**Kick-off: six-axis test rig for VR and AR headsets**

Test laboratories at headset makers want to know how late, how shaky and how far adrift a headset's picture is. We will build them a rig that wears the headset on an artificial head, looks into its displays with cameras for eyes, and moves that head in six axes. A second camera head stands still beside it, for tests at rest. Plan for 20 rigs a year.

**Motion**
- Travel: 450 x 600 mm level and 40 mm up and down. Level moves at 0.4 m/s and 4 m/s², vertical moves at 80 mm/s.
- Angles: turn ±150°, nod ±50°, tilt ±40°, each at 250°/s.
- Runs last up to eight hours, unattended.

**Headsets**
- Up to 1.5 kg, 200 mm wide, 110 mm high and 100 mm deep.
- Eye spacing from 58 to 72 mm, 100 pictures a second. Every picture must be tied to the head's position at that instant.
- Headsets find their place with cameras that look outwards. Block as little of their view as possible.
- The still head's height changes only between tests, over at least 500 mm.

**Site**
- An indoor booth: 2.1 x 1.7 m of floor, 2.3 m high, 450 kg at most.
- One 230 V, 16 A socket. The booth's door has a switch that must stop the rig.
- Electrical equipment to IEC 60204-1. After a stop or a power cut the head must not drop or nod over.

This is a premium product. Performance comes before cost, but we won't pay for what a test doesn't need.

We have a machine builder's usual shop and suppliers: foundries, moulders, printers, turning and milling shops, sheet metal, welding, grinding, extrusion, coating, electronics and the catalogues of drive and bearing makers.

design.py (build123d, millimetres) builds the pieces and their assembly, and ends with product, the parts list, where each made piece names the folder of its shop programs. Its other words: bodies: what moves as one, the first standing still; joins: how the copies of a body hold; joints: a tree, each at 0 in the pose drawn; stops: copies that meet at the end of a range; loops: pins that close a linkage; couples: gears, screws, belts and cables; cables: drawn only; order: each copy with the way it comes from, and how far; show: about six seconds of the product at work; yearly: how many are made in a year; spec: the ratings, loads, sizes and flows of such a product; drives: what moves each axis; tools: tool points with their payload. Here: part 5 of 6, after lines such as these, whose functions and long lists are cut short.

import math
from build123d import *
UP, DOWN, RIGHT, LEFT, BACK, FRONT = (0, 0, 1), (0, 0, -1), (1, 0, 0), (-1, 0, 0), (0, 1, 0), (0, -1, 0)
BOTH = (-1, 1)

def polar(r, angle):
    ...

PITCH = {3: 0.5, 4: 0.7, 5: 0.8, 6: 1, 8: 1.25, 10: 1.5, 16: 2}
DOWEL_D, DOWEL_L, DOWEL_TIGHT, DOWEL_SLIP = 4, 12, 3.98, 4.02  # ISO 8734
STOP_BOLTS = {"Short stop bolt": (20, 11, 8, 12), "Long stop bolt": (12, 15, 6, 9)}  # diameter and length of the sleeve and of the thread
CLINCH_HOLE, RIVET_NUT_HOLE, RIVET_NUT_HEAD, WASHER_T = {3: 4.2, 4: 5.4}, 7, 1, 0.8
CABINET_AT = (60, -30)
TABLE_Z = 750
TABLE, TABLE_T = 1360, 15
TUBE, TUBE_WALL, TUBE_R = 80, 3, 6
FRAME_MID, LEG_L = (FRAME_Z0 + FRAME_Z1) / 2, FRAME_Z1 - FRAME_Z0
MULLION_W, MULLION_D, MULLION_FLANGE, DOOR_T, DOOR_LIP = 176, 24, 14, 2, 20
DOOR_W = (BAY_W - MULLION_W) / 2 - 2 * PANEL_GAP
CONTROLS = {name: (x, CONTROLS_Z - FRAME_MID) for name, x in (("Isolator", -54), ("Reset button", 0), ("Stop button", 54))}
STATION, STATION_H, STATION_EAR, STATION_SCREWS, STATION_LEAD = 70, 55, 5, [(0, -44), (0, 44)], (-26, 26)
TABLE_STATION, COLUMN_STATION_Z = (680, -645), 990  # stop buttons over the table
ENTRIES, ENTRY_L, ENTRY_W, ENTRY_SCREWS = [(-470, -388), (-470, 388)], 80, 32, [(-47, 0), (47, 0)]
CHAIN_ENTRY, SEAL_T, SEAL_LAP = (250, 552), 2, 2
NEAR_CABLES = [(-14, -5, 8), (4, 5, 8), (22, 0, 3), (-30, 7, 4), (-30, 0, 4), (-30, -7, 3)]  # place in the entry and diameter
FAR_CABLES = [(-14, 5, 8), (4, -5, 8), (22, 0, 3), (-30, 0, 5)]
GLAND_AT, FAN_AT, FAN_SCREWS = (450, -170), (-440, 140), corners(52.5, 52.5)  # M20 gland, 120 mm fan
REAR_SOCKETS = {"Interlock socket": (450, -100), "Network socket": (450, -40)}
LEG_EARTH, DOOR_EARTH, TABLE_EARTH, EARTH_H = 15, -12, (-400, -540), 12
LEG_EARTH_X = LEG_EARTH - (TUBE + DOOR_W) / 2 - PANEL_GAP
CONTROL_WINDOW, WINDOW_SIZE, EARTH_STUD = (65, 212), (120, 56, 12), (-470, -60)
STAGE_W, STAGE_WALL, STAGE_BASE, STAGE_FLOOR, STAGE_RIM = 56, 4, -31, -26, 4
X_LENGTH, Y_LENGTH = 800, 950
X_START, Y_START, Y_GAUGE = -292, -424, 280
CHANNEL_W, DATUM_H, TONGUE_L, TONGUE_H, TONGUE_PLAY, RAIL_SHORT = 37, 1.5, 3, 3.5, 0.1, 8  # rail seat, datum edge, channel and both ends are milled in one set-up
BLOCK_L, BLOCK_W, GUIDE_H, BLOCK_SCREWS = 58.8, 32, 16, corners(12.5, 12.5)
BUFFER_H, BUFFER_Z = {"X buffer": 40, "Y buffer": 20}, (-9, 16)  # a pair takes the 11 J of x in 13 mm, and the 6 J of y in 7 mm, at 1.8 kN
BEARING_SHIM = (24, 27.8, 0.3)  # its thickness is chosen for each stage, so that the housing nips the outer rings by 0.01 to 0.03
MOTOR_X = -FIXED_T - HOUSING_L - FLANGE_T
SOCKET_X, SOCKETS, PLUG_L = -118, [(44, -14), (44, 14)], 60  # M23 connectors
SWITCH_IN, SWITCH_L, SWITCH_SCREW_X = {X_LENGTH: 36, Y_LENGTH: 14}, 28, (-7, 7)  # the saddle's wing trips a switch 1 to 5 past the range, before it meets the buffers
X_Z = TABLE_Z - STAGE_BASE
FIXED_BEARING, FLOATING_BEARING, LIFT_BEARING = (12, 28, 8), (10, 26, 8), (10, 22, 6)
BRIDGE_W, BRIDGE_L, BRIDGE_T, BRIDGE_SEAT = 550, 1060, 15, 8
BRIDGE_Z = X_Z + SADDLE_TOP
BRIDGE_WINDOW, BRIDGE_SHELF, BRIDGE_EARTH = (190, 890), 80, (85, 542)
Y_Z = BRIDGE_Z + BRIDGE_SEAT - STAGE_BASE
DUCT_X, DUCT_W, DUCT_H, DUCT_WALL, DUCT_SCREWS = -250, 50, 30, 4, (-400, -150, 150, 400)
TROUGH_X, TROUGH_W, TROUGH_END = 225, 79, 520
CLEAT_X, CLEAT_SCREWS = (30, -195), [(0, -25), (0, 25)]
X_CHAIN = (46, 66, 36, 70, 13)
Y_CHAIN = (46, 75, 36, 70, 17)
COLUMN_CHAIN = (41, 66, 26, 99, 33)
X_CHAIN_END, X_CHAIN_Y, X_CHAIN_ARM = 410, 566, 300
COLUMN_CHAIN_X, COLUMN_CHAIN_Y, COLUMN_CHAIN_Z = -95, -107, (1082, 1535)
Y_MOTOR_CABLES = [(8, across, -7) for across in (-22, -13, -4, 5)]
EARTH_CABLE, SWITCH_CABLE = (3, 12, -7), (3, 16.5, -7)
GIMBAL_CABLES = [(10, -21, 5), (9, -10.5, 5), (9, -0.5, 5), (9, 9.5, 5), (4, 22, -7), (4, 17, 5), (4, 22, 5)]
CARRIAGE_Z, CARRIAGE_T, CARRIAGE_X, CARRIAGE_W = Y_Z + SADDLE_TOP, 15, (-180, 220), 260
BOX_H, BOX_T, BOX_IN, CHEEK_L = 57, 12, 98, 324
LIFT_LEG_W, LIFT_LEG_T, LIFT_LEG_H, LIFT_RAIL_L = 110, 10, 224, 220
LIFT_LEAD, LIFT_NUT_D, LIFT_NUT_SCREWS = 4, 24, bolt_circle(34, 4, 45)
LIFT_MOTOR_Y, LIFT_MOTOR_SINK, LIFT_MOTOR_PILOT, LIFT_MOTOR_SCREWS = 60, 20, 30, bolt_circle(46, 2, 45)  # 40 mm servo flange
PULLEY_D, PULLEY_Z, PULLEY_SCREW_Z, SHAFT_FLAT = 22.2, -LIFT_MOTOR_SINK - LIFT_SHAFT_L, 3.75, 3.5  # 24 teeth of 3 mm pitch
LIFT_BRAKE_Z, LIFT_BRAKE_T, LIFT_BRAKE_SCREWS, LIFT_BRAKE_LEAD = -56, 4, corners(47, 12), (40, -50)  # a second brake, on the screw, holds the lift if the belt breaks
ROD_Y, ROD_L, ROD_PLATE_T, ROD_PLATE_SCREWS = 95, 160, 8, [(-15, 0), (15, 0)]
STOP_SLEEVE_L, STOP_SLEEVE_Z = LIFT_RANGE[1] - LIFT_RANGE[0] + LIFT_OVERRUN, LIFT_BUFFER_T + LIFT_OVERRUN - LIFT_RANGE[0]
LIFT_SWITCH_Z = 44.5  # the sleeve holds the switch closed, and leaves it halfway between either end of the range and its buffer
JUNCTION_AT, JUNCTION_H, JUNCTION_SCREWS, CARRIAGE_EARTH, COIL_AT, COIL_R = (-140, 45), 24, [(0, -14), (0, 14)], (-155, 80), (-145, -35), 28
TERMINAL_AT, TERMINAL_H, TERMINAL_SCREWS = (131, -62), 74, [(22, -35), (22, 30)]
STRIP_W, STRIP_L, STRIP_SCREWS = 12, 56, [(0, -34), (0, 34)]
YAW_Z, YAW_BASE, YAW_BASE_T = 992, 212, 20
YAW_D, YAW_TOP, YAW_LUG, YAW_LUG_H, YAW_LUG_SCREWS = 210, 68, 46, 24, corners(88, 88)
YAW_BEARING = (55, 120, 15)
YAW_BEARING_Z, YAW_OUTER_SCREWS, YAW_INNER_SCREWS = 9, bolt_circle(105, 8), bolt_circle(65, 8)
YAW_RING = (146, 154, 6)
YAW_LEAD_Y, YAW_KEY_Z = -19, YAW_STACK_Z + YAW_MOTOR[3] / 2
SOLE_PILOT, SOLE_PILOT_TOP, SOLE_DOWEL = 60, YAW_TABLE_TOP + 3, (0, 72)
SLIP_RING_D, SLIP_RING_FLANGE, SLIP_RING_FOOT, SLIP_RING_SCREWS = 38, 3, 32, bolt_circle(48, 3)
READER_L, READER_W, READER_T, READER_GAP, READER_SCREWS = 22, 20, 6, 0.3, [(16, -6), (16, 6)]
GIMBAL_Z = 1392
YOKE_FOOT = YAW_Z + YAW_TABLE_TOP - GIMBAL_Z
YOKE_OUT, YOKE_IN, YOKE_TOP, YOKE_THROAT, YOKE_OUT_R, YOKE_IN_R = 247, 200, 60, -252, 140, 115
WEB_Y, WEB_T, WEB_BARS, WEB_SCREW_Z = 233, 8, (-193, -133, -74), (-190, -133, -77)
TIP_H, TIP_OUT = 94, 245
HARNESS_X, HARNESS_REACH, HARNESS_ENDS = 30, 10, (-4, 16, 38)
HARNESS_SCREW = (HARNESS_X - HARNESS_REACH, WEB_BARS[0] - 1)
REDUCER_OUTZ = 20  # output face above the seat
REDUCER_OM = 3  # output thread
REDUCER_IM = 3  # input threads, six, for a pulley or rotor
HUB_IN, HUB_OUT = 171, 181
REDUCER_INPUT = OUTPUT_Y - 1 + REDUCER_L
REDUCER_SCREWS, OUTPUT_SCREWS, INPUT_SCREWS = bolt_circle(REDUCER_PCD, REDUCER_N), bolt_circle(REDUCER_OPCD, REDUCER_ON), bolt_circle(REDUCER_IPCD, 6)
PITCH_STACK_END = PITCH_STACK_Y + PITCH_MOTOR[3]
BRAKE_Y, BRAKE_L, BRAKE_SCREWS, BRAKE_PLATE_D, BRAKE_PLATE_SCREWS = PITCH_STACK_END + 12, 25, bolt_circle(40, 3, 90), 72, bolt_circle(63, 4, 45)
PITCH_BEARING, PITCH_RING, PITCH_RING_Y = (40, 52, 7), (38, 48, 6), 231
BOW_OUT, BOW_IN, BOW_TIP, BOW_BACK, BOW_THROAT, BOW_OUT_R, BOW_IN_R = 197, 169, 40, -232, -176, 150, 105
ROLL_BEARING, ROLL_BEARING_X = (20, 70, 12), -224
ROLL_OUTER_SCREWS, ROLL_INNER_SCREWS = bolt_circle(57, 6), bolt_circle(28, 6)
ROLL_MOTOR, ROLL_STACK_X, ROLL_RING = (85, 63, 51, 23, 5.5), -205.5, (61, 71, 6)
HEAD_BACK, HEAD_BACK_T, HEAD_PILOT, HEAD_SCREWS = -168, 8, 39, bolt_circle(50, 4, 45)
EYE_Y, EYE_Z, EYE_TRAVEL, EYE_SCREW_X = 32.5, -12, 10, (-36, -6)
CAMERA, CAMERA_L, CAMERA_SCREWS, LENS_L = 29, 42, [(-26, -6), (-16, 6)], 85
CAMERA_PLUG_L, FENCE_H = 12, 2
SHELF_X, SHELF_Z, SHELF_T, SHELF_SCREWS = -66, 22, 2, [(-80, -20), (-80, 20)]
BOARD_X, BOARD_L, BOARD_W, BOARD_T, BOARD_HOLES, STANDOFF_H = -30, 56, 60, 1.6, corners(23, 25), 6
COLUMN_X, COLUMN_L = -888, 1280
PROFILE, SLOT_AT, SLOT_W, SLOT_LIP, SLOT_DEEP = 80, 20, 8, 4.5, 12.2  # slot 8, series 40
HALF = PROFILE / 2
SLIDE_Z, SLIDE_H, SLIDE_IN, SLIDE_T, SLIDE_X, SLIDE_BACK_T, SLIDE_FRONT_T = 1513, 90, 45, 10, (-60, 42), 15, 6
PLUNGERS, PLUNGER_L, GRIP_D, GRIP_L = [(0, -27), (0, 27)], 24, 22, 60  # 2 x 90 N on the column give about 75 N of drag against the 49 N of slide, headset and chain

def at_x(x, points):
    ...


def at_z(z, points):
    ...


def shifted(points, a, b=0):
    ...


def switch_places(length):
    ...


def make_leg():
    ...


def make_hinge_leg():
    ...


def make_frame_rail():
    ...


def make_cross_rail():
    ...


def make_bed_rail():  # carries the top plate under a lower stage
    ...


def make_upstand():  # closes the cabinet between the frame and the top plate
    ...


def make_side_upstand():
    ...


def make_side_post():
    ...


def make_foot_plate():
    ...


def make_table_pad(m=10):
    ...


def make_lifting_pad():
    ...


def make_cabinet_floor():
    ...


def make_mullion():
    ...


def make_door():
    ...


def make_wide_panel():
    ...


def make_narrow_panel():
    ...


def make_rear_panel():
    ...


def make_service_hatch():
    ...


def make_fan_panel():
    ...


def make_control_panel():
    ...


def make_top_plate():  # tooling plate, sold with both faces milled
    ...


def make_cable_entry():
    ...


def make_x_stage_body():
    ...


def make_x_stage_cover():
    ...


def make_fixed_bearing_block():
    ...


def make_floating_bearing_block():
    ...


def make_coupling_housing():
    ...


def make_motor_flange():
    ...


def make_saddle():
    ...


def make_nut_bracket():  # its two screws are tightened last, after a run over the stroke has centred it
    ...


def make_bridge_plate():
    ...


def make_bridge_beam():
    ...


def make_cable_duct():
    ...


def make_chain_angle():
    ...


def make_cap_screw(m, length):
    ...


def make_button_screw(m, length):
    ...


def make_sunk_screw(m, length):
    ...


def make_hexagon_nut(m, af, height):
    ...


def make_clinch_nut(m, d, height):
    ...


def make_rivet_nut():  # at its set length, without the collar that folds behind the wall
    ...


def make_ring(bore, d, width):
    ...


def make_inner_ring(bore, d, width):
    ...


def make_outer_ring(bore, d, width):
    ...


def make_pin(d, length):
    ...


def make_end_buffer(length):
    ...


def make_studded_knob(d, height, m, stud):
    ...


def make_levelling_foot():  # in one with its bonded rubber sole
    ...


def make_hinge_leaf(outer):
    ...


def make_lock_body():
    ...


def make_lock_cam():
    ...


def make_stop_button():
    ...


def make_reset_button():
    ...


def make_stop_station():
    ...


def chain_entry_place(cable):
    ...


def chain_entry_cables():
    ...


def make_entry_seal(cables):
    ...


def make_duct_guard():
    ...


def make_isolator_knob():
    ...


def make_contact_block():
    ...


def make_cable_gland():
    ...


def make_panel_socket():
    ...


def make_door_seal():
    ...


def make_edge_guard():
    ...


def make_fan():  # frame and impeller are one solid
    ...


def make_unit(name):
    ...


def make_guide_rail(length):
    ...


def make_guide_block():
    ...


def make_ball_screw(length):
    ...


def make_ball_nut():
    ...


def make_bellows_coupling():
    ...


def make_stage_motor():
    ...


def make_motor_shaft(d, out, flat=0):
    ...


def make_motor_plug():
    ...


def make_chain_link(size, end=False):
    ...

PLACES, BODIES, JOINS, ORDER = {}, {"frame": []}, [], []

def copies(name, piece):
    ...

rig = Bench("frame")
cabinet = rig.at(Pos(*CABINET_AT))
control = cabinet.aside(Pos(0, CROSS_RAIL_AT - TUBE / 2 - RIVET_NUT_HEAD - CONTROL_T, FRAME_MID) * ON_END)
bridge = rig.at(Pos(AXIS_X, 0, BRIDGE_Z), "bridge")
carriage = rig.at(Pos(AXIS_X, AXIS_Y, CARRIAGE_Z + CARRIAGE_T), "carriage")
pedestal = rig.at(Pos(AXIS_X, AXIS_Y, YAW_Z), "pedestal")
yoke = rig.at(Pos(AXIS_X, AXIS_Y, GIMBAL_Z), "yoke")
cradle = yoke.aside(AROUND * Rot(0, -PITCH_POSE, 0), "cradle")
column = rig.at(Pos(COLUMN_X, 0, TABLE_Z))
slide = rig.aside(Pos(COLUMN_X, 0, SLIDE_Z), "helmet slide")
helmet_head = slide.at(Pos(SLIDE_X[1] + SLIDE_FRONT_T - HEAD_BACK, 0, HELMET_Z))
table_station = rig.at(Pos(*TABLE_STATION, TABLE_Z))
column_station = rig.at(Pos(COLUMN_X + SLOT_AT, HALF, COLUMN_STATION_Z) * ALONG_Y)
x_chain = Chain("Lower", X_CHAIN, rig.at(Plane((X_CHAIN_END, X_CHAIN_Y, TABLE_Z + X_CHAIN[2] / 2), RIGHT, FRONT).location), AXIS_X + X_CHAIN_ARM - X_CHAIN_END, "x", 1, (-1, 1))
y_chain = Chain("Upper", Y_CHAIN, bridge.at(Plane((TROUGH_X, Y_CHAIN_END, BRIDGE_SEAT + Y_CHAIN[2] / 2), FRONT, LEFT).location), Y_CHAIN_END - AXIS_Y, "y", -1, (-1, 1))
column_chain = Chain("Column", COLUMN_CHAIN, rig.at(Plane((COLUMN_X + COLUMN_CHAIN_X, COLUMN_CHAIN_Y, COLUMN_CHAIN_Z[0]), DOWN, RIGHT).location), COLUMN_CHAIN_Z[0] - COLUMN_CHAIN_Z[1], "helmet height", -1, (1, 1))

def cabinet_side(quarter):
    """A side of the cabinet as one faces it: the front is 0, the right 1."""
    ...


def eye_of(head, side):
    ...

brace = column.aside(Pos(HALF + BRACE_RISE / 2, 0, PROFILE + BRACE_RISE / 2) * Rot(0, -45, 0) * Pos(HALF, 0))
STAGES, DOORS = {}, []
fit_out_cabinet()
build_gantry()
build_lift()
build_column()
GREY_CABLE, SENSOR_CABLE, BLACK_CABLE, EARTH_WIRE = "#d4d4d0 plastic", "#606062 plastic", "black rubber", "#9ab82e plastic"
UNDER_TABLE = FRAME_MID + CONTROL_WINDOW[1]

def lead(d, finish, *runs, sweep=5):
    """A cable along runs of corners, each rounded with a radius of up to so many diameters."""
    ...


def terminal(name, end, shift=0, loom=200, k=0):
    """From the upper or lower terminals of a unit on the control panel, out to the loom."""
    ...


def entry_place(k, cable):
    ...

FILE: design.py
def wire_cabinet():
    front, right, rear = map(cabinet_side, range(3))
    lead(10, BLACK_CABLE, terminal("Terminal rail", -1, 0, 110), control.run((-550, GLAND_AT[1], 110), (-550, GLAND_AT[1], -400)), rear.run((*GLAND_AT, -120), (*GLAND_AT, 80), (GLAND_AT[0], 6 - FRAME_MID, 80), (200, 6 - FRAME_MID, 80)))
    lead(3, EARTH_WIRE, terminal("Terminal rail", 1, -18, 80), control.run((*EARTH_STUD, 80), (*EARTH_STUD, 12)))
    post = WASHER_T + EARTH_H
    lead(3, EARTH_WIRE, terminal("Terminal rail", 1, 18, 250), rig.run((*TABLE_EARTH, 660), (*TABLE_EARTH, TABLE_Z - TABLE_T - post)))
    lead(3, EARTH_WIRE, terminal("Terminal rail", 1, -10, 150), DOORS[0][0].run((LEG_EARTH_X, -3, -170), (LEG_EARTH_X, -3, -TUBE - post)))
    for opening, door in DOORS:
        lead(3, EARTH_WIRE, opening.run((LEG_EARTH_X, 0, -TUBE - post), (LEG_EARTH_X, 0, -120), (70 - DOOR_W / 2, 0, -120)), door.run((70 - DOOR_W / 2, 0, DOOR_EARTH), (DOOR_T + post - DOOR_W / 2, 0, DOOR_EARTH)))
    for unit, x, at in zip((terminal("Safety relay", 1, 5, 255), terminal("Analysis computer", 1, 34, 310)), (-530, -515), REAR_SOCKETS.values()):
        loom = control.point()[1] - unit[-1][1].Y
        lead(5, GREY_CABLE, unit, control.run((x, at[1], loom), (x, at[1], -400)), rear.run((*at, -120), (*at, -30)))
    for d, finish, unit, name, (dx, dy) in ((8, BLACK_CABLE, terminal("Terminal rail", 1, 0, 290), "Isolator", (-10, -12)), (8, BLACK_CABLE, terminal("Breaker", 1, 0, 275), "Isolator", (10, -12)),
                                            (4, GREY_CABLE, terminal("Safety relay", 1, -10, 235), "Reset button", (0, -12)), (5, GREY_CABLE, terminal("Safety relay", 1, 0, 220), "Stop button", (0, -12))):
        at, = shifted([CONTROLS[name]], dx, dy)
        lead(d, finish, unit, control.run((*at, 320)), front.run((*at, -52)))
    at, = shifted([STATION_LEAD], *TABLE_STATION)
    lead(5, GREY_CABLE, terminal("Safety relay", 1, 10, 265), rig.run((*at, UNDER_TABLE - 60), (*at, TABLE_Z)))
    x, y = entry_place(1, FAR_CABLES[3])
    lead(5, BLACK_CABLE, terminal("Safety relay", 1, -14, 280), rig.run((x, -580, UNDER_TABLE - 14), (x, y, UNDER_TABLE - 14), (x, y, TABLE_Z + 46), (x - 30, y - 70, TABLE_Z + 3), (-500, 120, TABLE_Z + 3),
         (-510, 52, TABLE_Z + PROFILE + 6), (COLUMN_X + SLOT_AT, 52, TABLE_Z + PROFILE + 6)), column_station.run((0, 80, 20), (0, STATION / 2, 20)))
    for k, (name, unit, shift) in enumerate((("Stage drive", 0, -15), ("Stage drive", 1, 16), ("Gimbal drive", 0, -35), ("Stage drive", 2, -16), ("Stage drive", 3, 15))):  # safe torque off
        lead(4, GREY_CABLE, terminal("Safety relay", -1, (-14, -10, 9, 12, 15)[k], 190 + 5 * k), terminal(name, -1, shift, 190 + 5 * k, unit)[::-1])
    for start, end in ((terminal("Supply 24 V", -1, -20, 165), terminal("Contactor", -1, 13, 165, 0)), (terminal("Contactor", 1, 13, 120, 0), terminal("Contactor", -1, -14, 120, 1)),
                       (terminal("Contactor", 1, 15, 175, 1), terminal("Gimbal drive", -1, -13, 175))):  # the brakes' supply
        lead(3, GREY_CABLE, start, end[::-1])
    for k, finish in enumerate(("red plastic", "black plastic")):
        y = FAN_AT[1] - 50 + 8 * k
        lead(1.5, finish, terminal("Supply 24 V", -1, 28 - 8 * k, 100 + 3 * k), control.run((550, -205, 100 + 3 * k)), right.run((FAN_AT[0] + 90 + 3 * k, -150, -14), (FAN_AT[0] + 90 + 3 * k, y, -14), (FAN_AT[0] + 60, y, -14)))
    for d, loom, (a, *start), (b, *end) in (
            (6, 110, ("Breaker", -1, 0, 0), ("Mains filter", -1, 0, 0)), (6, 130, ("Mains filter", 1, 10, 0), ("Contactor", 1, -8, 0)), (6, 160, ("Mains filter", 1, -10, 0), ("Supply 24 V", 1, -26, 0)),
            (6, 130, ("Contactor", -1, -8, 0), ("Contactor", -1, -8, 1)), (6, 145, ("Contactor", 1, 10, 1), ("Supply 48 V", -1, 0, 0)), (6, 180, ("Contactor", 1, -10, 1), ("Stage drive", -1, 10, 1)),
            (6, 180, ("Contactor", 1, 0, 1), ("Stage drive", -1, -10, 2)), (6, 180, ("Stage drive", -1, -10, 1), ("Stage drive", -1, 10, 0)), (6, 180, ("Stage drive", -1, 10, 2), ("Stage drive", -1, -10, 3)),
            (8, 200, ("Supply 48 V", 1, 20, 0), ("Gimbal drive", -1, 25, 0)), (4, 170, ("Supply 24 V", 1, 13, 0), ("Gimbal drive", -1, -25, 0)), (4, 170, ("Supply 24 V", 1, 0, 0), ("Motion controller", -1, 55, 0)),
            (4, 110, ("Supply 24 V", 1, 26, 0), ("Analysis computer", -1, 0, 0)), (3, 140, ("Supply 24 V", -1, 0, 0), ("Safety relay", -1, 5, 0)), (3, 140, ("Safety relay", -1, -5, 0), ("Contactor", -1, 8, 1)),
            (3, 150, ("Safety relay", -1, 0, 0), ("Contactor", -1, 8, 0)), (3, 150, ("Safety relay", 1, -5, 0), ("Motion controller", -1, 35, 0)), (5, 215, ("Motion controller", -1, -55, 0), ("Stage drive", -1, 0, 1)),
            (5, 225, ("Motion controller", -1, -45, 0), ("Stage drive", -1, 0, 0)), (5, 215, ("Motion controller", -1, 15, 0), ("Gimbal drive", -1, 0, 0)), (5, 225, ("Motion controller", -1, 5, 0), ("Stage drive", -1, 0, 2)),
            (5, 235, ("Motion controller", -1, -5, 0), ("Stage drive", -1, 0, 3)), (5, 245, ("Motion controller", -1, -20, 0), ("Analysis computer", 1, -30, 0)), (6, 210, ("Shunt regulator", -1, 0, 0), ("Gimbal drive", -1, 35, 0))):
        lead(d, BLACK_CABLE if d > 5 else GREY_CABLE, terminal(a, *start[:2], loom, start[2]), terminal(b, *end[:2], loom, end[2])[::-1])


def through_lower_chain(cable):
    """From the control panel's window, up through the top plate and along the lower chain."""
    (_, across, inward), (dx, dy) = cable, chain_entry_place(cable)
    x, y, z, window_x = CHAIN_ENTRY[0] + dx, CHAIN_ENTRY[1] + dy, UNDER_TABLE - 1.5 * inward, CABINET_AT[0] + CONTROL_WINDOW[0] + dx
    level = TABLE_Z + X_CHAIN[2] / 2 + inward
    arch = min(level + 46 - across / 2, BRIDGE_Z + 10)  # rounded, it stays 5 under the bridge plate
    return rig.run((window_x, -520, z), (window_x, -180, z), (x, 300, z), (x, y, z), (x, y, arch), (X_CHAIN_END - 55, X_CHAIN_Y - across, level)) + x_chain.run(across, inward)


def off_lower_chain(cable, x):
    """A point in line with a cable where it leaves the chain's moving end."""
    return x, X_CHAIN_Y - cable[1], TABLE_Z + X_CHAIN[2] / 2 + 2 * X_CHAIN[3] - cable[2] - BRIDGE_Z


def wire_stages():
    for k, (name, s) in enumerate((("near x", -1), ("far x", 1))):
        motor, side, length = STAGES[name]
        x, y = ENTRIES[k]
        cables = (NEAR_CABLES, FAR_CABLES)[k]
        for (shift, level, out, rise), (drop, aside, _) in zip(((-10, 14, 4, 797), (10, -14, 14, 787)), cables):
            plug = motor.run((SOCKET_X + PLUG_L + 28 + out, SOCKETS[0][0], -s * level), (SOCKET_X + PLUG_L, SOCKETS[0][0], -s * level))
            lane = y + aside
            below = [(x + drop, -500, UNDER_TABLE), (x + drop, lane, UNDER_TABLE)]
            lead(8, GREY_CABLE, terminal("Stage drive", 1, shift, 215 + 30 * k + shift / 2, k), rig.run(*below, (x + drop, lane, rise), (plug[0][1].X, lane, rise)), plug)
        wall, z, up = side.point()[1] + 4, X_Z, x + cables[2][0]
        way = [(X_START - 30, wall + 12, TABLE_Z + 2)] if s < 0 else [(X_START - 50, wall - 70, TABLE_Z + 2), (X_START - 50, wall + 8, TABLE_Z + 2)]
        lead(3, BLACK_CABLE, terminal("Motion controller", 1, -60 + 8 * k, 270 + 6 * k), rig.run((up, -560, UNDER_TABLE + 15), (up, y, UNDER_TABLE + 15), (up, y, TABLE_Z + 20),
             (x + 70, y, TABLE_Z + 20), (x + 110, y, TABLE_Z + 2), *way, (X_START - 12, wall, z), (X_START + SWITCH_IN[length] - SWITCH_L / 2, wall, z)))
    for _, side, length in STAGES.values():
        first, last = switch_places(length)
        lead(3, BLACK_CABLE, side.run((first + SWITCH_L / 2, 0, 2), (last - SWITCH_L / 2, 0, 2)))

    mouth = -BRIDGE_L / 2
    for k, (name, s) in enumerate((("left y", -1), ("right y", 1))):
        x = s * (Y_GAUGE / 2 - SOCKETS[0][0])
        for j, level in enumerate((14, -14)):
            cable, lane, layer, z = Y_MOTOR_CABLES[3 - 2 * k - j], DUCT_X - 4.5 * s, BRIDGE_T + 19.5 - 9 * j, Y_Z - BRIDGE_Z + level
            out = off_lower_chain(cable, 170)
            shelf = [(90, out[1], BRIDGE_T + 4), (CLEAT_X[1] - 8, out[1], BRIDGE_T + 4), (lane, out[1], layer)]
            loop = [(lane, mouth - 24 - 10 * k, layer), (DUCT_X + 44, mouth - 32 - 10 * k, -9 * j), (-36 - 10 * j, mouth - 78 - 10 * k, 3 - 14 * j), (x - 60 * s, mouth - 16, z - 14)]
            lead(8, GREY_CABLE, terminal("Stage drive", 1, 20 * j - 10, 225 + 10 * (2 * k + j), 2 + k), through_lower_chain(cable),
                 bridge.run(out, *shelf, *loop, (x, mouth - 16, z), (x, Y_START + MOTOR_X + SOCKET_X + PLUG_L, z)))
    left, right, z, end = STAGE_W / 2 + 4 - Y_GAUGE / 2, STAGE_W / 2 + 4 + Y_GAUGE / 2, Y_Z - BRIDGE_Z, Y_START + switch_places(Y_LENGTH)[1] + SWITCH_L / 2
    lead(3, BLACK_CABLE, terminal("Motion controller", 1, 30, 200), through_lower_chain(SWITCH_CABLE),
         bridge.run(off_lower_chain(SWITCH_CABLE, right), (right, X_CHAIN_Y - SWITCH_CABLE[1], z), (right, end, z)))
    lead(3, BLACK_CABLE, bridge.run((left, end, z), (left, end + 26, z), (right, end + 26, z + 3), (right, end, z + 3)))
    post = BRIDGE_T + WASHER_T + EARTH_H
    lead(3, EARTH_WIRE, terminal("Terminal rail", 1, 8, 230), through_lower_chain(EARTH_CABLE), bridge.run(off_lower_chain(EARTH_CABLE, 140), (*BRIDGE_EARTH, post + 30), (*BRIDGE_EARTH, post)))
    lane, cheek = -28.5, (CARRIAGE_W - BOX_T) / 2
    lead(3, EARTH_WIRE, bridge.run((*BRIDGE_EARTH, post), (*BRIDGE_EARTH, post + 50), (TROUGH_X - lane, BRIDGE_EARTH[1] - 4, post + 50)), through_upper_chain(lane, BRIDGE_EARTH[1] - 4),
         carriage.run((110, cheek, BOX_H + 2), (-140, cheek, BOX_H + 2), (*CARRIAGE_EARTH, 40), (*CARRIAGE_EARTH, WASHER_T + EARTH_H)))


def through_upper_chain(lane, y):
    """Down into the trough at y, and along the upper chain to the carriage."""
    x = TROUGH_X - lane
    return bridge.run((x, y, BRIDGE_SEAT + Y_CHAIN[2] / 2)) + y_chain.run(lane) + carriage.run((x, 90 - 0.8 * lane, 83))

def wire_gimbal():
    box_x, box_y = TERMINAL_AT
    units = [terminal("Gimbal drive", 1, shift, 215 + shift / 2) for shift in (30, 10, -10, -30)] + [terminal("Motion controller", 1, 50, 215), *(terminal("Analysis computer", 1, shift, 265) for shift in (-18, -8))]
    for cable, unit, lane, z in zip(GIMBAL_CABLES, units, (24, 13.5, 3.5, -6.5, -14, -19, -24), (56, 45, 35, 25, 17, 12, 7)):
        out = off_lower_chain(cable, TROUGH_X - lane)
        lead(cable[0], GREY_CABLE if cable[0] > 4 else BLACK_CABLE, unit, through_lower_chain(cable), bridge.run(out), through_upper_chain(lane, out[1]),
             carriage.run((box_x, 90 - 0.8 * lane, z), (box_x, box_y + STRIP_L / 2, z)))
    for s in BOTH:
        lead(5, BLACK_CABLE, carriage.run((box_x + 3 * s, box_y + STRIP_L / 2, 66), (box_x + 3 * s, LIFT_MOTOR_Y + 3 * s, 68), (20, LIFT_MOTOR_Y + 3 * s, 72)))
    lead(3, BLACK_CABLE, carriage.run((box_x - STRIP_W / 2, -72, 59), (80, -72, 59), (80, -72, 16), (*LIFT_BRAKE_LEAD, 16), (*LIFT_BRAKE_LEAD, -40), (0, -50, LIFT_BRAKE_Z - 16), (0, -23, LIFT_BRAKE_Z - 16)))
    top = CARRIAGE_Z + CARRIAGE_T + 70 - YAW_Z
    for d, y, end in ((6, YAW_LEAD_Y - 3, [(68, YAW_LEAD_Y - 3, YAW_BASE_T + 7)]), (3, YAW_LEAD_Y + 2.5, [(88, YAW_LEAD_Y + 2.5, YAW_BASE_T + 7), (88, YAW_LEAD_Y - 2, YAW_TOP - 3), (88, -READER_W / 2, YAW_TOP - 3)])):
        lead(d, BLACK_CABLE, carriage.run((box_x + STRIP_W / 2, -68 - 3 * d, 55), (box_x + 42, -68 - 3 * d, 55)), pedestal.run((box_x + 42, y, YAW_BASE_T + 7), *end), sweep=3.3)
    web, socket, plug = WEB_Y + 10, HARNESS_SCREW[1] + HARNESS_ENDS[0], HARNESS_SCREW[1] + HARNESS_ENDS[2]

    def through_yaw(d, k, side, x, end=socket):
        """A lead from the terminal strip to the slip ring's core, and one from its housing up an arm of the yoke. Gives the start of the next, at the plug there."""
        a, b = polar(13, -30 * k)
        y, z = -52 - 5.7 * k, YOKE_FOOT + 30
        lead(d, BLACK_CABLE, carriage.run((box_x - STRIP_W / 2, y, 64), (70, y, 64)), pedestal.run((a, b - 35, top - 10), (a, b, top), (a, b, 0)))
        lead(d, BLACK_CABLE, yoke.run((a, -side * b, YAW_Z + SOLE_PILOT_TOP + SLIP_RING_FLANGE - GIMBAL_Z), (a, -side * b, z), (x, side * 95, z), (x, side * 150, z), (x, side * 198, -270), (x, side * 230, -232),
                                      (x, side * web, -209), (x, side * web, end)))
        return yoke.run((x, side * web, plug), (x, side * web, plug + 22))

    def through_pitch(x, z, out):
        """In by the cable guard and through the hollow stub."""
        return yoke.run((x, -TIP_OUT - out, z), (x, -TIP_OUT + 5, z)) + yoke.at(body="cradle").run((x, 25 - HUB_IN, z))

    lead(5, BLACK_CABLE, through_yaw(5, 0, 1, HARNESS_X + 3), yoke.run((0, PITCH_STACK_END + 3.5, -80), (0, PITCH_STACK_END + 3.5, -23.5)))
    lead(4, BLACK_CABLE, through_yaw(4, 6, 1, HARNESS_X - 3), yoke.run((0, BRAKE_Y + 16, -70), (0, BRAKE_Y + 16, -23)))
    through_yaw(5, 3, -1, -2, -188)
    lead(3, BLACK_CABLE, yoke.run((3, -web, -78), (3, -web, -66), (0, -PITCH_RING_Y - 3, -56), (0, -PITCH_RING_Y - 3, -46.3)))
    lead(3, BLACK_CABLE, yoke.run((21, -web - 3, -81.5), (23, -web - 3, -62), (10, -TIP_OUT - 26, -40)), through_pitch(0, -10, 26), cradle.run((-110, 125, -2), (BOW_THROAT + 3, 85, -2), (BOW_THROAT + 3, ROLL_RING[1] / 2 + READER_GAP + READER_L, -2)))
    lead(5, BLACK_CABLE, through_yaw(5, 1, -1, HARNESS_X + 3), yoke.run((24, -TIP_OUT - 38, -60)), through_pitch(9, -4, 38), cradle.run((-130, 130, 8), (ROLL_STACK_X - 4.2, 105, 0), (ROLL_STACK_X - 4.2, 40.2, 0)))
    head = cradle.at(body="head")
    for d, k, x, (a, b), (y, z), end in ((4, 4, 3 - HARNESS_X, (6, 8), (3.2, -2), camera_way(head, 1)), (4, 5, -3 - HARNESS_X, (-6, 8), (-3.2, -2), camera_way(head, -1)),
                                         (3, 2, HARNESS_X - 3, (-9, -4), (0, 3.5), board_way(head))):
        lead(d, BLACK_CABLE, through_yaw(d, k, -1, x), yoke.run((0.7 * x, -TIP_OUT - 62, -90)), through_pitch(a, b, 46),
             cradle.run((-130, 134, -4 * k), (BOW_BACK - 22 + y, 92, -4 * k), (BOW_BACK - 22 + y, y, z)), head.run((HEAD_BACK + 20, y, z)), end)


def camera_way(head, side):
    return head.run((-125, side * 12, -39), (-92, side * 22, -41)) + eye_of(head, side).run((-76, side * (EYE_Y + 6), EYE_Z - 7), (-CAMERA_L - CAMERA_PLUG_L, side * EYE_Y, EYE_Z - 5))


def board_way(head):
    z = SHELF_Z + STANDOFF_H + BOARD_T + 1.5
    return head.run((-125, 0, -39), (-80, 0, -41), (-78, 0, z), (BOARD_X - BOARD_L / 2 + 1, 0, z))


def wire_cameras(head):
    z = SHELF_Z + STANDOFF_H + BOARD_T + 1.5
    for s in BOTH:
        lead(2, BLACK_CABLE, head.run((BOARD_X, s * (BOARD_W / 2 - 1), z), (BOARD_X, s * 44, z), (-58, s * 42, 16)), eye_of(head, s).run((-58, s * 38, EYE_Z + 7), (-CAMERA_L, s * 38, EYE_Z + 7)))


def wire_lift_switch():
    """Its lead runs along the cheek and lies in a coil beside the junction."""
    (x, y), inside, top = JUNCTION_AT, BOX_T - CARRIAGE_W / 2 + 4, BOX_H + 3
    coil = [(*shifted([polar(COIL_R, 180 + 45 * k)], *COIL_AT)[0], 16 - 0.6 * k) for k in range(21)]
    lead(3, SENSOR_CABLE, carriage.run((0, inside, LIFT_SWITCH_Z - SWITCH_L / 2), (0, inside, 14), (-26, inside, 14), (-26, inside, top + 6), (-125, inside, top), (COIL_AT[0] - COIL_R, -85, 24), *coil[2:], (x + 6, y - 40, 8), (x + 6, y - 22, 8)))
    lead(3, BLACK_CABLE, carriage.run((x, y + 22, 14), (x + 12, 90, 14), (-120, -inside, top), (118, -inside, top), (TERMINAL_AT[0] - 12, 20, top + 2), (TERMINAL_AT[0] - 4, 0, top + 2), (TERMINAL_AT[0] - 4, TERMINAL_AT[1] + STRIP_L / 2, top + 2)))


def wire_helmet():
    top, back = COLUMN_CHAIN_Z[1] - SLIDE_Z + 70, COLUMN_CHAIN_Y + 2 * COLUMN_CHAIN[3]
    for k, (unit, slot, end) in enumerate(((terminal("Analysis computer", 1, 10, 285), -SLOT_AT, camera_way(helmet_head, -1)), (terminal("Analysis computer", 1, 25, 295), SLOT_AT - 3, camera_way(helmet_head, 1)),
                                           (terminal("Motion controller", 1, -35, 285), SLOT_AT + 3, board_way(helmet_head)))):
        (_, lane, d), (x, y), lying = NEAR_CABLES[3 + k], entry_place(0, NEAR_CABLES[3 + k]), TABLE_Z + 3
        lead(d, BLACK_CABLE, unit, rig.run((x, -600, UNDER_TABLE + 6 * k), (x, y, UNDER_TABLE + 6 * k), (x, y, TABLE_Z + 36 - lane), (x - 4 - lane, y + 60 - lane, TABLE_Z + 28), (-560 - lane, -255, lying), (-490 - lane, -120, lying + 4)),
             brace.run((slot + 8, -HALF - 22 - 25 * (k == 0), -255 - slot / 2), (slot, -HALF - 6, -185), (slot, -HALF - 6, 150), (slot + 14, -HALF - 18, 215)),
             rig.run((COLUMN_X + 18, -62 - 3 * k, 1222 - lane), (COLUMN_X + COLUMN_CHAIN_X + lane + 16, -90, 1185 - lane), (COLUMN_X + COLUMN_CHAIN_X + lane, COLUMN_CHAIN_Y, 1125)), column_chain.run(lane),
             slide.run((COLUMN_CHAIN_X + lane, back, top - lane), (0, back - 20, top - lane), (95, back - 20, 20 - lane)), helmet_head.run((-140, 30, -34)), end, sweep=9)


wire_cabinet()
wire_stages()
wire_gimbal()
wire_lift_switch()
wire_helmet()
wire_cameras(cradle.at(body="head"))
wire_cameras(helmet_head)


# ---------------------------------------------------------------- list of pieces

def made(material, finish, *names):
    return {name: {"folder": name.lower().replace(" ", "_"), "material": material, "finish": finish} for name in names}


def bought(name, material, finish, grams, *threads):
    return {"bought": name, "material": material, "finish": finish, "grams": grams, **({"threads": sum(threads, [])} if threads else {})}


def thread(male, d, points, way, length, pitch=None):
    """Threads that run from these points along that way."""
    return [{"male": male, "d": d, "pitch": pitch or PITCH[d], "from": list(p), "to": [a + length * b for a, b in zip(p, way)]} for p in points]


def two_rings(piece, name, outer, inner, *threads):
    return {f"{piece} outer ring": bought(name, "steel", "steel", outer), f"{piece} inner ring": bought(name, "steel", "steel", inner, *threads)}


def frameless(joint, name, stator, rotor):
    return {f"{joint} stator": bought(name, "steel", "copper", stator), f"{joint} rotor": bought(name, "steel", "steel", rotor)}


def stage_set(axis, length):
    name = f"ball screw and nut 16 x 20, thread {length} long, ends and flange machined to order"
    return {f"{axis} guide rail": bought(f"miniature profile rail 15, {length - RAIL_SHORT} long", "steel", "steel", round(1.07 * length)),
            f"{axis} ball screw": bought(name, "steel", "steel", round(1.5 * length), thread(True, 12, [(-32, 0, 0)], RIGHT, 14, 1)),
            f"{axis} ball nut": bought(name, "steel", "steel", 190)}


BLACK, BLUE_GREY, BLACK_PLASTIC = "#202022 paint", "#7d8d96 paint", "black plastic"
ANODISED, DARK, BRIGHT = "#262628 anodised aluminium", "#3a3a3d anodised aluminium", "aluminium"
ORIGIN = [(0, 0, 0)]
STAGE_MOTOR = "AC servo motor, 55 flange, 230 V 400 W 1.27 N m, with absolute encoder"
LIFT_MOTOR = "servo motor, 40 flange, 48 V 100 W 0.32 N m, with absolute encoder and 24 V brake"
LIFT_SCREW = "ball screw and nut 12 x 4, thread 90 long, ends and flange machined to order"
REDUCER = "strain wave reducer, hollow unit 17, 80 to 1, 22 N m, bore 19"
SLIP_RING = "capsule slip ring 38 x 86, two 75 ohm channels of 6 Gbit/s, 7 rings 48 V 15 A, 24 signal rings"
HARNESS = "keyed latching connector with power, signal and 75 ohm contacts, 48 V 20 A"
BRAKE = "spring-applied brake 0.5 N m, 24 V 6 W, bore 6"
HINGE, LOCK = "cabinet butt hinge 60 x 50 x 2", "quarter-turn cabinet lock M22, square 8"
UNIT_NAMES = {
    "Stage drive": ("servo drive 230 V 400 W, 9 A peak, with safe torque off", 900),
    "Gimbal drive": ("four-axis servo drive 48 V, 50 A peak an axis, with encoder and Hall inputs, safe torque off and two separately fed brake outputs", 1500),
    "Shunt regulator": ("shunt regulator for a 48 V servo supply, clamps at 53 V, with its resistor for 25 W, 800 W peak", 120),
    "Motion controller": ("real-time motion controller 24 V 20 W with position latch", 1200),
    "Analysis computer": ("fanless industrial computer 24 V 75 W with four CoaXPress inputs", 1300),
    "Supply 48 V": ("enclosed power supply 230 V to 48 V 1000 W, twice that for 5 s", 1600),
    "Supply 24 V": ("enclosed power supply 230 V to 24 V 200 W", 660),
    "Safety relay": ("two-channel safety relay 24 V 2 W with delayed contacts and monitored reset", 350),
    "Contactor": ("contactor 230 V 18 A, four poles and a mirror contact, coil 24 V", 350),
    "Mains filter": ("mains filter 230 V 16 A", 300),
    "Breaker": ("two-pole circuit breaker 230 V C16 with residual-current trip", 240),
    "Terminal rail": ("terminal block with earth terminals 230 V 24 A", 150),
}
MOULDED_UNITS = ("Safety relay", "Contactor", "Breaker", "Terminal rail")

PIECES = {
    **made("mild steel S235", BLACK, "Leg", "Hinge leg", "Frame rail", "Cross rail", "Bed rail", "Side post", "Foot plate", "Table pad", "Lifting pad", "Brake plate", "Lift brake bracket"),
    **made("steel DC01", BLACK, "Cabinet floor", "Mullion", "Door", "Wide panel", "Narrow panel", "Rear panel", "Service hatch", "Fan panel", "Upstand", "Side upstand", "Chain angle", "Chain post"),
    **made("galvanised steel DX51D", "zinc steel", "Control panel", "Chain hood", "Chain anchor"),
    **made("mild steel S235", BLUE_GREY, "Joint plate"),
    **made("aluminium 6061-T6", DARK, "Top plate"),
    **made("aluminium 6063-T6", BRIGHT, "X stage body", "Column", "Column foot", "Brace"),
    **made("aluminium 6063-T6", DARK, "Y stage body", "Cable duct"),
    **made("aluminium 6063-T6", ANODISED, "Bridge beam"),
    **made("aluminium 5052-H32", ANODISED, "X stage cover", "Y stage cover", "Board shelf", "Helmet post"),
    **made("aluminium 6061-T6", BRIGHT, "Fixed bearing block", "Floating bearing block", "Coupling housing", "Motor flange", "Saddle", "Rod plate", "Stop sleeve", "Bearing retainer", "Yaw hub", "Roll shaft",
           "Slide side", "Slide clamp side", "Slide back", "Slide front"),
    **made("aluminium 6061-T6", ANODISED, "Nut bracket", "Bridge plate", "Carriage plate", "Carriage cheek", "Carriage wall", "Lift leg", "Lift bar", "Yaw base", "Yaw housing", "Yaw table", "Yoke sole", "Yoke deck",
           "Yoke tie", "Yoke gusset", "Tip clamp", "Drive tip", "Bearing tip", "Tip cap", "Brake cover", "Drive hub", "Cable hub", "Roll housing", "Head arm", "Head back", "Head tray", "Camera slide",
           "Cable finger", "Guide plate", "Motor plate"),
    **made("aluminium 7075-T6", ANODISED, "Yoke plate", "Yoke web", "Cradle bow", "Cradle lattice"),
    **made("stainless steel 303", "stainless steel", "Pitch stub", "Rotor shaft"),
    **made("acetal (POM)", BLACK_PLASTIC, "Cable entry", "Slide pad", "Slide clamp pad"),
    **made("PA12", "#2c2b2b plastic", "Helmet", "Face rest", "Strap seat", "Belt guard", "Screw guard", "Terminal box", "Yoke cover"),
    **made("PA12", "#dcc294 plastic", "Cable guard"),
    **made("FR4", "green plastic", "Trigger board"),
    **{name: {"bought": f"{standard} {name.split()[-1]}", "finish": finish} for name in PLACES
       for head, standard, finish in (("Cap", "ISO4762", "blackened steel"), ("Button", "ISO7380", "zinc steel"), ("Sunk", "ISO10642", "zinc steel"), ("Set", "ISO4026", "blackened steel")) if name.startswith(f"{head} screw")},
    "Thin nut M8": {"bought": "ISO4035 M8"},
    "Thin nut M16": {"bought": "ISO4035 M16"},
    "Stop rod": {"bought": f"ROD M8x{ROD_L}"},
    **{f"Clinch nut M{m}": {"bought": f"CLINCH M{m}"} for m in CLINCH_HOLE},
    "Rivet nut": bought("steel rivet nut M5 for walls of 3 to 5.5, drawn as set", "steel", "zinc steel", 2.2, thread(False, 5, [(0, 0, -6.8)], DOWN, 5.5)),
    "Stop pin": bought("hardened dowel pin 8 m6 x 28, steel, ISO 8734", "hardened steel", "steel", 11),
    "Dowel": bought("hardened dowel pin 4 m6 x 12, steel, ISO 8734", "hardened steel", "steel", 1.2),
    "Lock nut M10": bought("bearing lock nut M10 x 0.75", "steel", "blackened steel", 5, thread(False, 10, ORIGIN, UP, 5, 0.75)),
    "Lock nut M12": bought("bearing lock nut M12 x 1", "steel", "blackened steel", 16, thread(False, 12, ORIGIN, UP, 8, 1)),
    "Bearing shim": bought("shim ring 24 x 27.8 x 0.3, steel, from a set in steps of 0.02", "steel", "steel", 0.4),
    "Panel nut": bought("panel nut M22 x 1.5", "brass", "chrome", 8, thread(False, 22, ORIGIN, UP, 4, 1.5)),
    **{f"Slot nut M{m}": bought(f"T-slot nut, slot 8, M{m}", "steel", "zinc steel", 10, thread(False, m, [(0, 0, 1.2)], DOWN, 7.6)) for m in (6, 8)},
    "Earth stud": bought("earth terminal post M4", "brass", "brass", 8, thread(True, 4, ORIGIN, DOWN, 6)),
    **{f"Toothed washer M{m}": bought(f"toothed lock washer DIN 6798 for M{m}", "steel", "zinc steel", 0.2) for m in (4, 5)},
    "Thumb screw": bought("knurled thumb screw M4 x 10", "steel", "blackened steel", 8, thread(True, 4, ORIGIN, DOWN, 10)),
    "Standoff": bought("hexagon standoff M3 x 6, male and female", "brass", "brass", 1.5, thread(True, 3, ORIGIN, DOWN, 5), thread(False, 3, [(0, 0, STANDOFF_H)], DOWN, 4.5)),
    **{name: bought(f"cellular polyurethane end buffer for a 16 screw, 44 x 25 x {length}, self-adhesive", "foam", "black rubber", round(length / 2)) for name, length in BUFFER_H.items()},
    "Lift buffer": bought("rubber buffer ring 9 x 16 x 3, self-adhesive", "rubber", "black rubber", 0.5),
    "Pin buffer": bought("polyurethane buffer sleeve 20 x 11, 90 Shore A, for an 8 pin", "polyurethane rubber", "black rubber", 3.5),
    "Spring plunger": bought("spring plunger M16 x 24 with flat acetal pin and thread lock, 45 to 100 N, set to 90 N", "steel", "blackened steel", 24, thread(True, 16, [(0, 0, 1)], UP, PLUNGER_L)),
    "Slide grip": bought("cylindrical grip 22 x 60 with stud M8 x 10", "PA6", BLACK_PLASTIC, 32, thread(True, 8, ORIGIN, DOWN, 10)),
    **{name: bought(f"stop bolt M{m} x {stud}, class 10.9, with polyurethane sleeve {d} x {height}", "steel", "black rubber", grams, thread(True, m, ORIGIN, DOWN, stud))
       for (name, (d, height, m, stud)), grams in zip(STOP_BOLTS.items(), (12, 6))},
    "Stop knob": bought("knurled knob 25 with stud M8 x 10", "PA6", BLACK_PLASTIC, 15, thread(True, 8, ORIGIN, DOWN, 10)),
    "Clamping lever": bought("adjustable clamping lever M6 x 25, lever 45", "zinc", BLACK, 35, thread(True, 6, ORIGIN, DOWN, 25)),
    "Angle bracket": bought("die-cast angle bracket 76 x 76 x 76 for slot 8", "aluminium", BLUE_GREY, 230),
    "Handle": bought("bridge handle, 155 centres", "PA6", "#8088a0 plastic", 60),
    "Cable clip": bought("snap-in cable clip for slot 8", "PA6", BLACK_PLASTIC, 1),
    "Levelling foot": bought("levelling foot 80, M16 x 80, 10 kN, with a non-slip rubber sole", "steel", "zinc steel", 450, thread(True, 16, [(0, 0, 35)], UP, 80)),
    "Door leaf": bought(HINGE, "steel", BLACK, 28),
    "Frame leaf": bought(HINGE, "steel", BLACK, 45),
    "Lock body": bought(LOCK, "zinc", "chrome", 55, thread(True, 22, [(0, 0, 4)], DOWN, 6, 1.5)),
    "Lock cam": bought(LOCK, "steel", "chrome", 50),
    "Cable gland": bought("cable gland M20 x 1.5, cable 7 to 13 mm, nylon", "PA6", BLACK_PLASTIC, 13, thread(True, 20, ORIGIN, DOWN, 8, 1.5)),
    "Gland nut": bought("lock nut M20 x 1.5 for a cable gland", "PA6", BLACK_PLASTIC, 2, thread(False, 20, ORIGIN, UP, 6, 1.5)),
    **{name: bought(f"panel feed-through {kind}, for a 22 hole", "PA6", BLACK_PLASTIC, 20, thread(True, 22, ORIGIN, DOWN, 10, 1.5)) for name, kind in zip(REAR_SOCKETS, ("sensor socket, 5 poles", "RJ45 socket"))},
    "Door seal": bought("self-adhesive EPDM foam strip 10 x 3", "foam", "black rubber", 3),
    "Edge guard": bought("rubber grommet strip for 2 mm sheet", "rubber", "black rubber", 5),
    "Cable clamp": bought("cable cleat for four cables of 8 mm, M4", "PA6", BLACK_PLASTIC, 6),
    "Duct guard": bought("rubber edge grommet 42 x 22", "rubber", "black rubber", 2),
    **{f"{name} entry seal": bought("EPDM membrane for a cable entry 80 x 32, pierced for its cables", "rubber", "black rubber", 7) for name in ("Near", "Far", "Chain")},
    "Harness socket": bought(HARNESS, "PBT", BLACK_PLASTIC, 8),
    "Harness plug": bought(HARNESS, "PBT", BLACK_PLASTIC, 9),
    "Slip ring housing": bought(SLIP_RING, "aluminium", BLACK, 170),
    "Slip ring core": bought(SLIP_RING, "aluminium", BLACK, 90),
    "Sensor junction": bought("passive junction box for a sensor lead, 24 V", "PBT", BLACK_PLASTIC, 30),
    "Stop station": bought("emergency stop switch box 70 x 70, two break contacts 24 V 3 A", "PC", "#e6c020 plastic", 160, thread(False, 22, [(0, 0, STATION_H)], DOWN, 16, 1.5)),
    "Reset button": bought("flush push button head, for a 22 hole", "PA6", "#2858b0 plastic", 15, thread(True, 22, ORIGIN, DOWN, 14, 1.5)),
    "Reset button contacts": bought("push button switch block, one make contact 24 V 3 A", "PA6", BLACK_PLASTIC, 35, thread(False, 22, [(0, 0, -DOOR_T)], DOWN, 14, 1.5)),
    "Stop button": bought("emergency stop mushroom head 40, for a 22 hole", "PA6", "#c0281e plastic", 40, thread(True, 22, ORIGIN, DOWN, 14, 1.5)),
    "Isolator": bought("lockable isolator handle, for a 22 hole", "PA6", "#c0281e plastic", 35, thread(True, 22, ORIGIN, DOWN, 14, 1.5)),
    "Stop button contacts": bought("emergency stop switch block, two break contacts 24 V 3 A", "PA6", BLACK_PLASTIC, 45, thread(False, 22, [(0, 0, -DOOR_T)], DOWN, 14, 1.5)),
    "Isolator contacts": bought("two-pole main switch 230 V 20 A", "PA6", BLACK_PLASTIC, 90, thread(False, 22, [(0, 0, -DOOR_T)], DOWN, 14, 1.5)),
    "Fan": bought("fan 120 x 25, 24 V 4 W, with M4 inserts", "PBT", BLACK_PLASTIC, 160, thread(False, 4, at_z(0, FAN_SCREWS), DOWN, 25)),
    **{name: bought(title, *(("PA6", "#b8bcc0 plastic") if name in MOULDED_UNITS else ("aluminium", BRIGHT)), grams) for name, (title, grams) in UNIT_NAMES.items()},
    **stage_set("X", X_LENGTH),
    **stage_set("Y", Y_LENGTH),
    "Lift guide rail": bought(f"miniature profile rail 15, {LIFT_RAIL_L} long, black chrome", "steel", "blackened steel", 160),
    "Guide block": bought("recirculating ball carriage for miniature profile rail 15, long, preloaded, 6.37 kN", "steel", "steel", 92, thread(False, 3, at_z(GUIDE_H, BLOCK_SCREWS), DOWN, 4)),
    **two_rings("Fixed bearing", "angular contact ball bearing 7001, 12 x 28 x 8", 15, 7),
    **{f"Floating bearing {ring} ring": {"bought": "BEARING 6000"} for ring in ("outer", "inner")},
    **two_rings("Lift bearing", "angular contact ball bearing 7900, 10 x 22 x 6, 25 deg, matched for a light preload", 6, 3),
    **two_rings("Pitch bearing", "thin section ball bearing 6808 ZZ, 40 x 52 x 7", 21, 12),
    **two_rings("Yaw bearing", "bolted crossed roller bearing 55 x 120 x 15, sealed", 680, 320, thread(False, 5, at_z(0, YAW_INNER_SCREWS), UP, YAW_BEARING[2])),
    **two_rings("Roll bearing", "bolted crossed roller bearing 20 x 70 x 12, sealed", 205, 85, thread(False, 3, at_z(0, ROLL_INNER_SCREWS), UP, ROLL_BEARING[2])),
    "Bellows coupling": bought("bellows coupling 32 x 40 with clamp hubs, bores 9 and 10, 4.5 N m", "aluminium", BRIGHT, 58),
    "Stage motor": bought(STAGE_MOTOR, "aluminium", BLACK, 1580, thread(True, 23, at_x(SOCKET_X, SOCKETS), RIGHT, 8, 1)),
    "Stage motor shaft": bought(STAGE_MOTOR, "steel", "steel", 24),
    "Motor plug": bought("keyed circular plug M23", "brass", "chrome", 90, thread(False, 23, ORIGIN, RIGHT, 9, 1)),
    "Limit switch": bought("inductive limit switch 24 V, break contact, 4 mm range on all metals", "PBT", BLACK_PLASTIC, 10),
    "Lift limit switch": bought("inductive limit switch 24 V, make contact, 4 mm range on all metals", "PBT", BLACK_PLASTIC, 10),
    **{f"{name} chain {kind}": bought(f"energy chain {size[1]} x {size[2]}, pitch {size[0]}", "PA6", BLACK_PLASTIC, grams)
       for name, size, grams in (("Lower", X_CHAIN, 32), ("Upper", Y_CHAIN, 35), ("Column", COLUMN_CHAIN, 22)) for kind in ("link", "end")},
    "Lift screw": bought(LIFT_SCREW, "steel", "steel", 99, thread(True, 10, [(0, 0, -19)], UP, 7, 0.75)),
    "Lift nut": bought(LIFT_SCREW, "steel", "steel", 125, thread(False, 4, at_z(0, LIFT_NUT_SCREWS), DOWN, 8)),
    "Lift motor": bought(LIFT_MOTOR, "aluminium", BLACK, 650),
    "Lift motor shaft": bought(LIFT_MOTOR, "steel", "steel", 22),
    "Pulley": bought("timing pulley HTD 3M, 24 teeth, 9 mm belt, bore 8", "aluminium", BRIGHT, 14, thread(False, 4, [(4, 0, PULLEY_SCREW_Z)], RIGHT, 4), thread(False, 4, [(0, 4, PULLEY_SCREW_Z)], BACK, 4)),
    "Lift belt": bought("timing belt HTD 3M, 9 wide, endless, 192 long, 64 teeth", "rubber", "black rubber", 4),
    "Terminal strip": bought("multi-level plug-in terminal block, 48 V 50 A a pole, with two 75 ohm couplers", "PA6", "green plastic", 90),
    "Encoder interface": bought("encoder interface 5 V 1 W", "ABS", BLACK_PLASTIC, 70),
    **frameless("Yaw", "frameless torque motor 150 x 25, bore 98, 48 V 17 A, 9 N m", 1590, 603),
    **frameless("Pitch", "frameless torque motor 50 x 14, bore 26, 48 V 7 A, 0.5 N m, Hall sensors", 125, 50),
    **frameless("Roll", "frameless torque motor 85 x 23, bore 51, 48 V 10.5 A, 2.4 N m", 461, 191),
    **{f"{joint} encoder ring": bought(f"absolute inductive scale ring {ring[0]} x {ring[1]} x {ring[2]}", "steel", "steel", grams)
       for joint, ring, grams in (("Yaw", YAW_RING, 70), ("Pitch", PITCH_RING, 24), ("Roll", ROLL_RING, 45))},
    "Encoder reader": bought("absolute inductive encoder read head 20 bit, 5 V 0.7 W", "aluminium", BLACK, 8),
    "Reducer housing": bought(REDUCER, "steel", "blackened steel", 680),
    "Reducer output": bought(REDUCER, "steel", "steel", 200, thread(False, REDUCER_OM, at_z(REDUCER_OUTZ, OUTPUT_SCREWS), DOWN, 1.5 * REDUCER_OM)),
    "Reducer input": bought(REDUCER, "steel", "steel", 120, thread(False, REDUCER_IM, at_z(YOKE_IN - REDUCER_INPUT, INPUT_SCREWS), UP, 1.5 * REDUCER_IM)),
    "Brake body": bought(BRAKE, "steel", "zinc steel", 177),
    "Brake disc": bought(BRAKE, "steel", "steel", 13),
    "Camera": bought("CoaXPress CXP-6 camera 29 x 29 x 42, 3.2 megapixels, 120 frames a second, 24 V 3 W over its coaxial cable", "aluminium", BLACK, 70,
                     thread(False, 25.4, ORIGIN, LEFT, 5, 0.794), thread(False, 3, at_z(-CAMERA / 2, CAMERA_SCREWS), UP, 4.5)),
    "Eye lens": bought("C-mount lens with its pupil in front", "aluminium", BLACK, 95, thread(True, 25.4, ORIGIN, LEFT, 4, 0.794)),
}
PIECES["Rod plate"]["threads"] = thread(False, 8, ORIGIN, DOWN, ROD_PLATE_T)
PIECES["Stop sleeve"]["threads"] = thread(False, 8, [(0, 0, STOP_SLEEVE_L)], DOWN, 16)


def glide(start, end, seconds):
    """One smooth move of the six axes, in steps short enough for the energy chains to follow."""
    count = max(8, math.ceil(max(abs(end[j] - start[j]) for j in "xy") / 5))
    moves = []
    for k in range(1, count + 1):
        share = (1 - math.cos(math.pi * k / count)) / 2
        pose = {j: round(start[j] + share * (end[j] - start[j]), 3) for j in start}
        moves.append({"move": {**pose, **x_chain.bends(pose["x"]), **y_chain.bends(pose["y"])}, "seconds": round(seconds / count, 4), "steady": True})
    return moves


POSES = [dict(zip(("x", "y", "z", "yaw", "pitch", "roll"), pose)) for pose in (
    (0, 0, 0, 0, 0, 0), (130, -200, 40, 70, -57, 0), (260, -360, 10, 150, -85, 30), (130, -200, 40, -30, -40, -30), (0, 0, 0, 0, 0, 0))]
SHOW = [move for start, end in zip(POSES, POSES[1:]) for move in glide(start, end, 1.6)]


if __name__ == "__main__":
    assembly = Compound(children=[
        *copies("Hinge leg", make_hinge_leg()),  # Hinge leg
        *copies("Leg", make_leg()),  # Leg
        *copies("Frame rail", make_frame_rail()),  # Frame rail
        *copies("Cross rail", make_cross_rail()),  # Cross rail
        *copies("Bed rail", make_bed_rail()),  # Bed rail
        *copies("Upstand", make_upstand()),  # Upstand
        *copies("Side upstand", make_side_upstand()),  # Side upstand
        *copies("Side post", make_side_post()),  # Side post
        *copies("Mullion", make_mullion()),  # Mullion
        *copies("Cabinet floor", make_cabinet_floor()),  # Cabinet floor
        *copies("Foot plate", make_foot_plate()),  # Foot plate
        *copies("Table pad", make_table_pad()),  # Table pad
        *copies("Lifting pad", make_lifting_pad()),  # Lifting pad
        *copies("Rivet nut", make_rivet_nut()),  # Rivet nut
        *copies("Levelling foot", make_levelling_foot()),  # Levelling foot
        *copies("Thin nut M16", make_hexagon_nut(16, 24, 8)),  # Thin nut M16
        *copies("Control panel", make_control_panel()),  # Control panel
        *copies("Clinch nut M4", make_clinch_nut(4, 7.9, 2)),  # Clinch nut M4
        *copies("Edge guard", make_edge_guard()),  # Edge guard
        *copies("Stage drive", make_unit("Stage drive")),  # Stage drive
        *copies("Gimbal drive", make_unit("Gimbal drive")),  # Gimbal drive
        *copies("Shunt regulator", make_unit("Shunt regulator")),  # Shunt regulator
        *copies("Motion controller", make_unit("Motion controller")),  # Motion controller
        *copies("Analysis computer", make_unit("Analysis computer")),  # Analysis computer
        *copies("Supply 48 V", make_unit("Supply 48 V")),  # Supply 48 V
        *copies("Supply 24 V", make_unit("Supply 24 V")),  # Supply 24 V
        *copies("Safety relay", make_unit("Safety relay")),  # Safety relay
        *copies("Contactor", make_unit("Contactor")),  # Contactor
        *copies("Mains filter", make_unit("Mains filter")),  # Mains filter
        *copies("Breaker", make_unit("Breaker")),  # Breaker
        *copies("Terminal rail", make_unit("Terminal rail")),  # Terminal rail
        *copies("Button screw M4x8", make_button_screw(4, 8)),  # Button screw M4x8
        *copies("Toothed washer M4", make_ring(4.3, 8, WASHER_T)),  # Toothed washer M4
        *copies("Earth stud", make_studded_knob(10, EARTH_H, 4, 6)),  # Earth stud
        *copies("Toothed washer M5", make_ring(5.3, 10, WASHER_T)),  # Toothed washer M5
        *copies("Button screw M5x16", make_button_screw(5, 16)),  # Button screw M5x16
        *copies("Fan panel", make_fan_panel()),  # Fan panel
        *copies("Rear panel", make_rear_panel()),  # Rear panel
        *copies("Wide panel", make_wide_panel()),  # Wide panel
        *copies("Narrow panel", make_narrow_panel()),  # Narrow panel
        *copies("Fan", make_fan()),  # Fan
        *copies("Button screw M4x10", make_button_screw(4, 10)),  # Button screw M4x10
        *copies("Cable gland", make_cable_gland()),  # Cable gland
        *copies("Gland nut", make_hexagon_nut(20, 26, 6)),  # Gland nut
        *copies("Interlock socket", make_panel_socket()),  # Interlock socket
        *copies("Network socket", make_panel_socket()),  # Network socket
        *copies("Panel nut", make_hexagon_nut(22, 27, 4)),  # Panel nut
        *copies("Service hatch", make_service_hatch()),  # Service hatch
        *copies("Stop button", make_stop_button()),  # Stop button
        *copies("Stop button contacts", make_contact_block()),  # Stop button contacts
        *copies("Reset button", make_reset_button()),  # Reset button
        *copies("Reset button contacts", make_contact_block()),  # Reset button contacts
        *copies("Stop station", make_stop_station()),  # Stop station
        *copies("Button screw M6x16", make_button_screw(6, 16)),  # Button screw M6x16
        *copies("Isolator", make_isolator_knob()),  # Isolator
        *copies("Isolator contacts", make_contact_block()),  # Isolator contacts
        *copies("Door seal", make_door_seal()),  # Door seal
        *copies("Door", make_door()),  # Door
        *copies("Door leaf", make_hinge_leaf(False)),  # Door leaf
        *copies("Frame leaf", make_hinge_leaf(True)),  # Frame leaf
        *copies("Lock body", make_lock_body()),  # Lock body
        *copies("Lock cam", make_lock_cam()),  # Lock cam
        *copies("Top plate", make_top_plate()),  # Top plate
        *copies("Sunk screw M10x30", make_sunk_screw(10, 30)),  # Sunk screw M10x30
        *copies("Cap screw M16x25", make_cap_screw(16, 25)),  # Cap screw M16x25
        *copies("Cable entry", make_cable_entry()),  # Cable entry
        *copies("Near entry seal", make_entry_seal(NEAR_CABLES)),  # Near entry seal
        *copies("Far entry seal", make_entry_seal(FAR_CABLES)),  # Far entry seal
        *copies("Chain entry seal", make_entry_seal(chain_entry_cables())),  # Chain entry seal
        *copies("Cap screw M4x16", make_cap_screw(4, 16)),  # Cap screw M4x16
        *copies("Bridge plate", make_bridge_plate()),  # Bridge plate
        *copies("Cable duct", make_cable_duct()),  # Cable duct
        *copies("Duct guard", make_duct_guard()),  # Duct guard
        *copies("Bridge beam", make_bridge_beam()),  # Bridge beam
        *copies("Dowel", make_pin(DOWEL_D, DOWEL_L)),  # Dowel
        *copies("Button screw M4x20", make_button_screw(4, 20)),  # Button screw M4x20
        *copies("Chain angle", make_chain_angle()),  # Chain angle
        *copies("Lower chain end", make_chain_link(X_CHAIN, end=True)),  # Lower chain end
        *copies("X stage body", make_x_stage_body()),  # X stage body

        *copies("X guide rail", make_guide_rail(X_LENGTH - RAIL_SHORT)),  # X guide rail
        *copies("Cap screw M3x10", make_cap_screw(3, 10)),  # Cap screw M3x10
        *copies("Guide block", make_guide_block()),  # Guide block
        *copies("X ball screw", make_ball_screw(X_LENGTH)),  # X ball screw
        *copies("X ball nut", make_ball_nut()),  # X ball nut
        *copies("Nut bracket", make_nut_bracket()),  # Nut bracket
        *copies("Cap screw M4x20", make_cap_screw(4, 20)),  # Cap screw M4x20
        *copies("Saddle", make_saddle()),  # Saddle
        *copies("Cap screw M3x25", make_cap_screw(3, 25)),  # Cap screw M3x25
        *copies("Fixed bearing block", make_fixed_bearing_block()),  # Fixed bearing block
        *copies("Fixed bearing outer ring", make_outer_ring(*FIXED_BEARING)),  # Fixed bearing outer ring
        *copies("Fixed bearing inner ring", make_inner_ring(*FIXED_BEARING)),  # Fixed bearing inner ring
        *copies("X buffer", make_end_buffer(BUFFER_H["X buffer"])),  # X buffer
        *copies("Cap screw M4x25", make_cap_screw(4, 25)),  # Cap screw M4x25
        *copies("Floating bearing block", make_floating_bearing_block()),  # Floating bearing block
        *copies("Floating bearing outer ring", make_outer_ring(*FLOATING_BEARING)),  # Floating bearing outer ring
        *copies("Floating bearing inner ring", make_inner_ring(*FLOATING_BEARING)),  # Floating bearing inner ring
        *copies("Lock nut M12", make_ring(12, 22, 8)),  # Lock nut M12
        *copies("Bearing shim", make_ring(*BEARING_SHIM)),  # Bearing shim
        *copies("Coupling housing", make_coupling_housing()),  # Coupling housing
        *copies("Bellows coupling", make_bellows_coupling()),  # Bellows coupling
        *copies("Motor flange", make_motor_flange()),  # Motor flange
        *copies("Stage motor", make_stage_motor()),  # Stage motor
        *copies("Stage motor shaft", make_motor_shaft(9, 20)),  # Stage motor shaft
        *copies("Cap screw M5x20", make_cap_screw(5, 20)),  # Cap screw M5x20
        *copies("Motor plug", make_motor_plug()),  # Motor plug
        *copies("X stage cover", make_x_stage_cover()),  # X stage cover
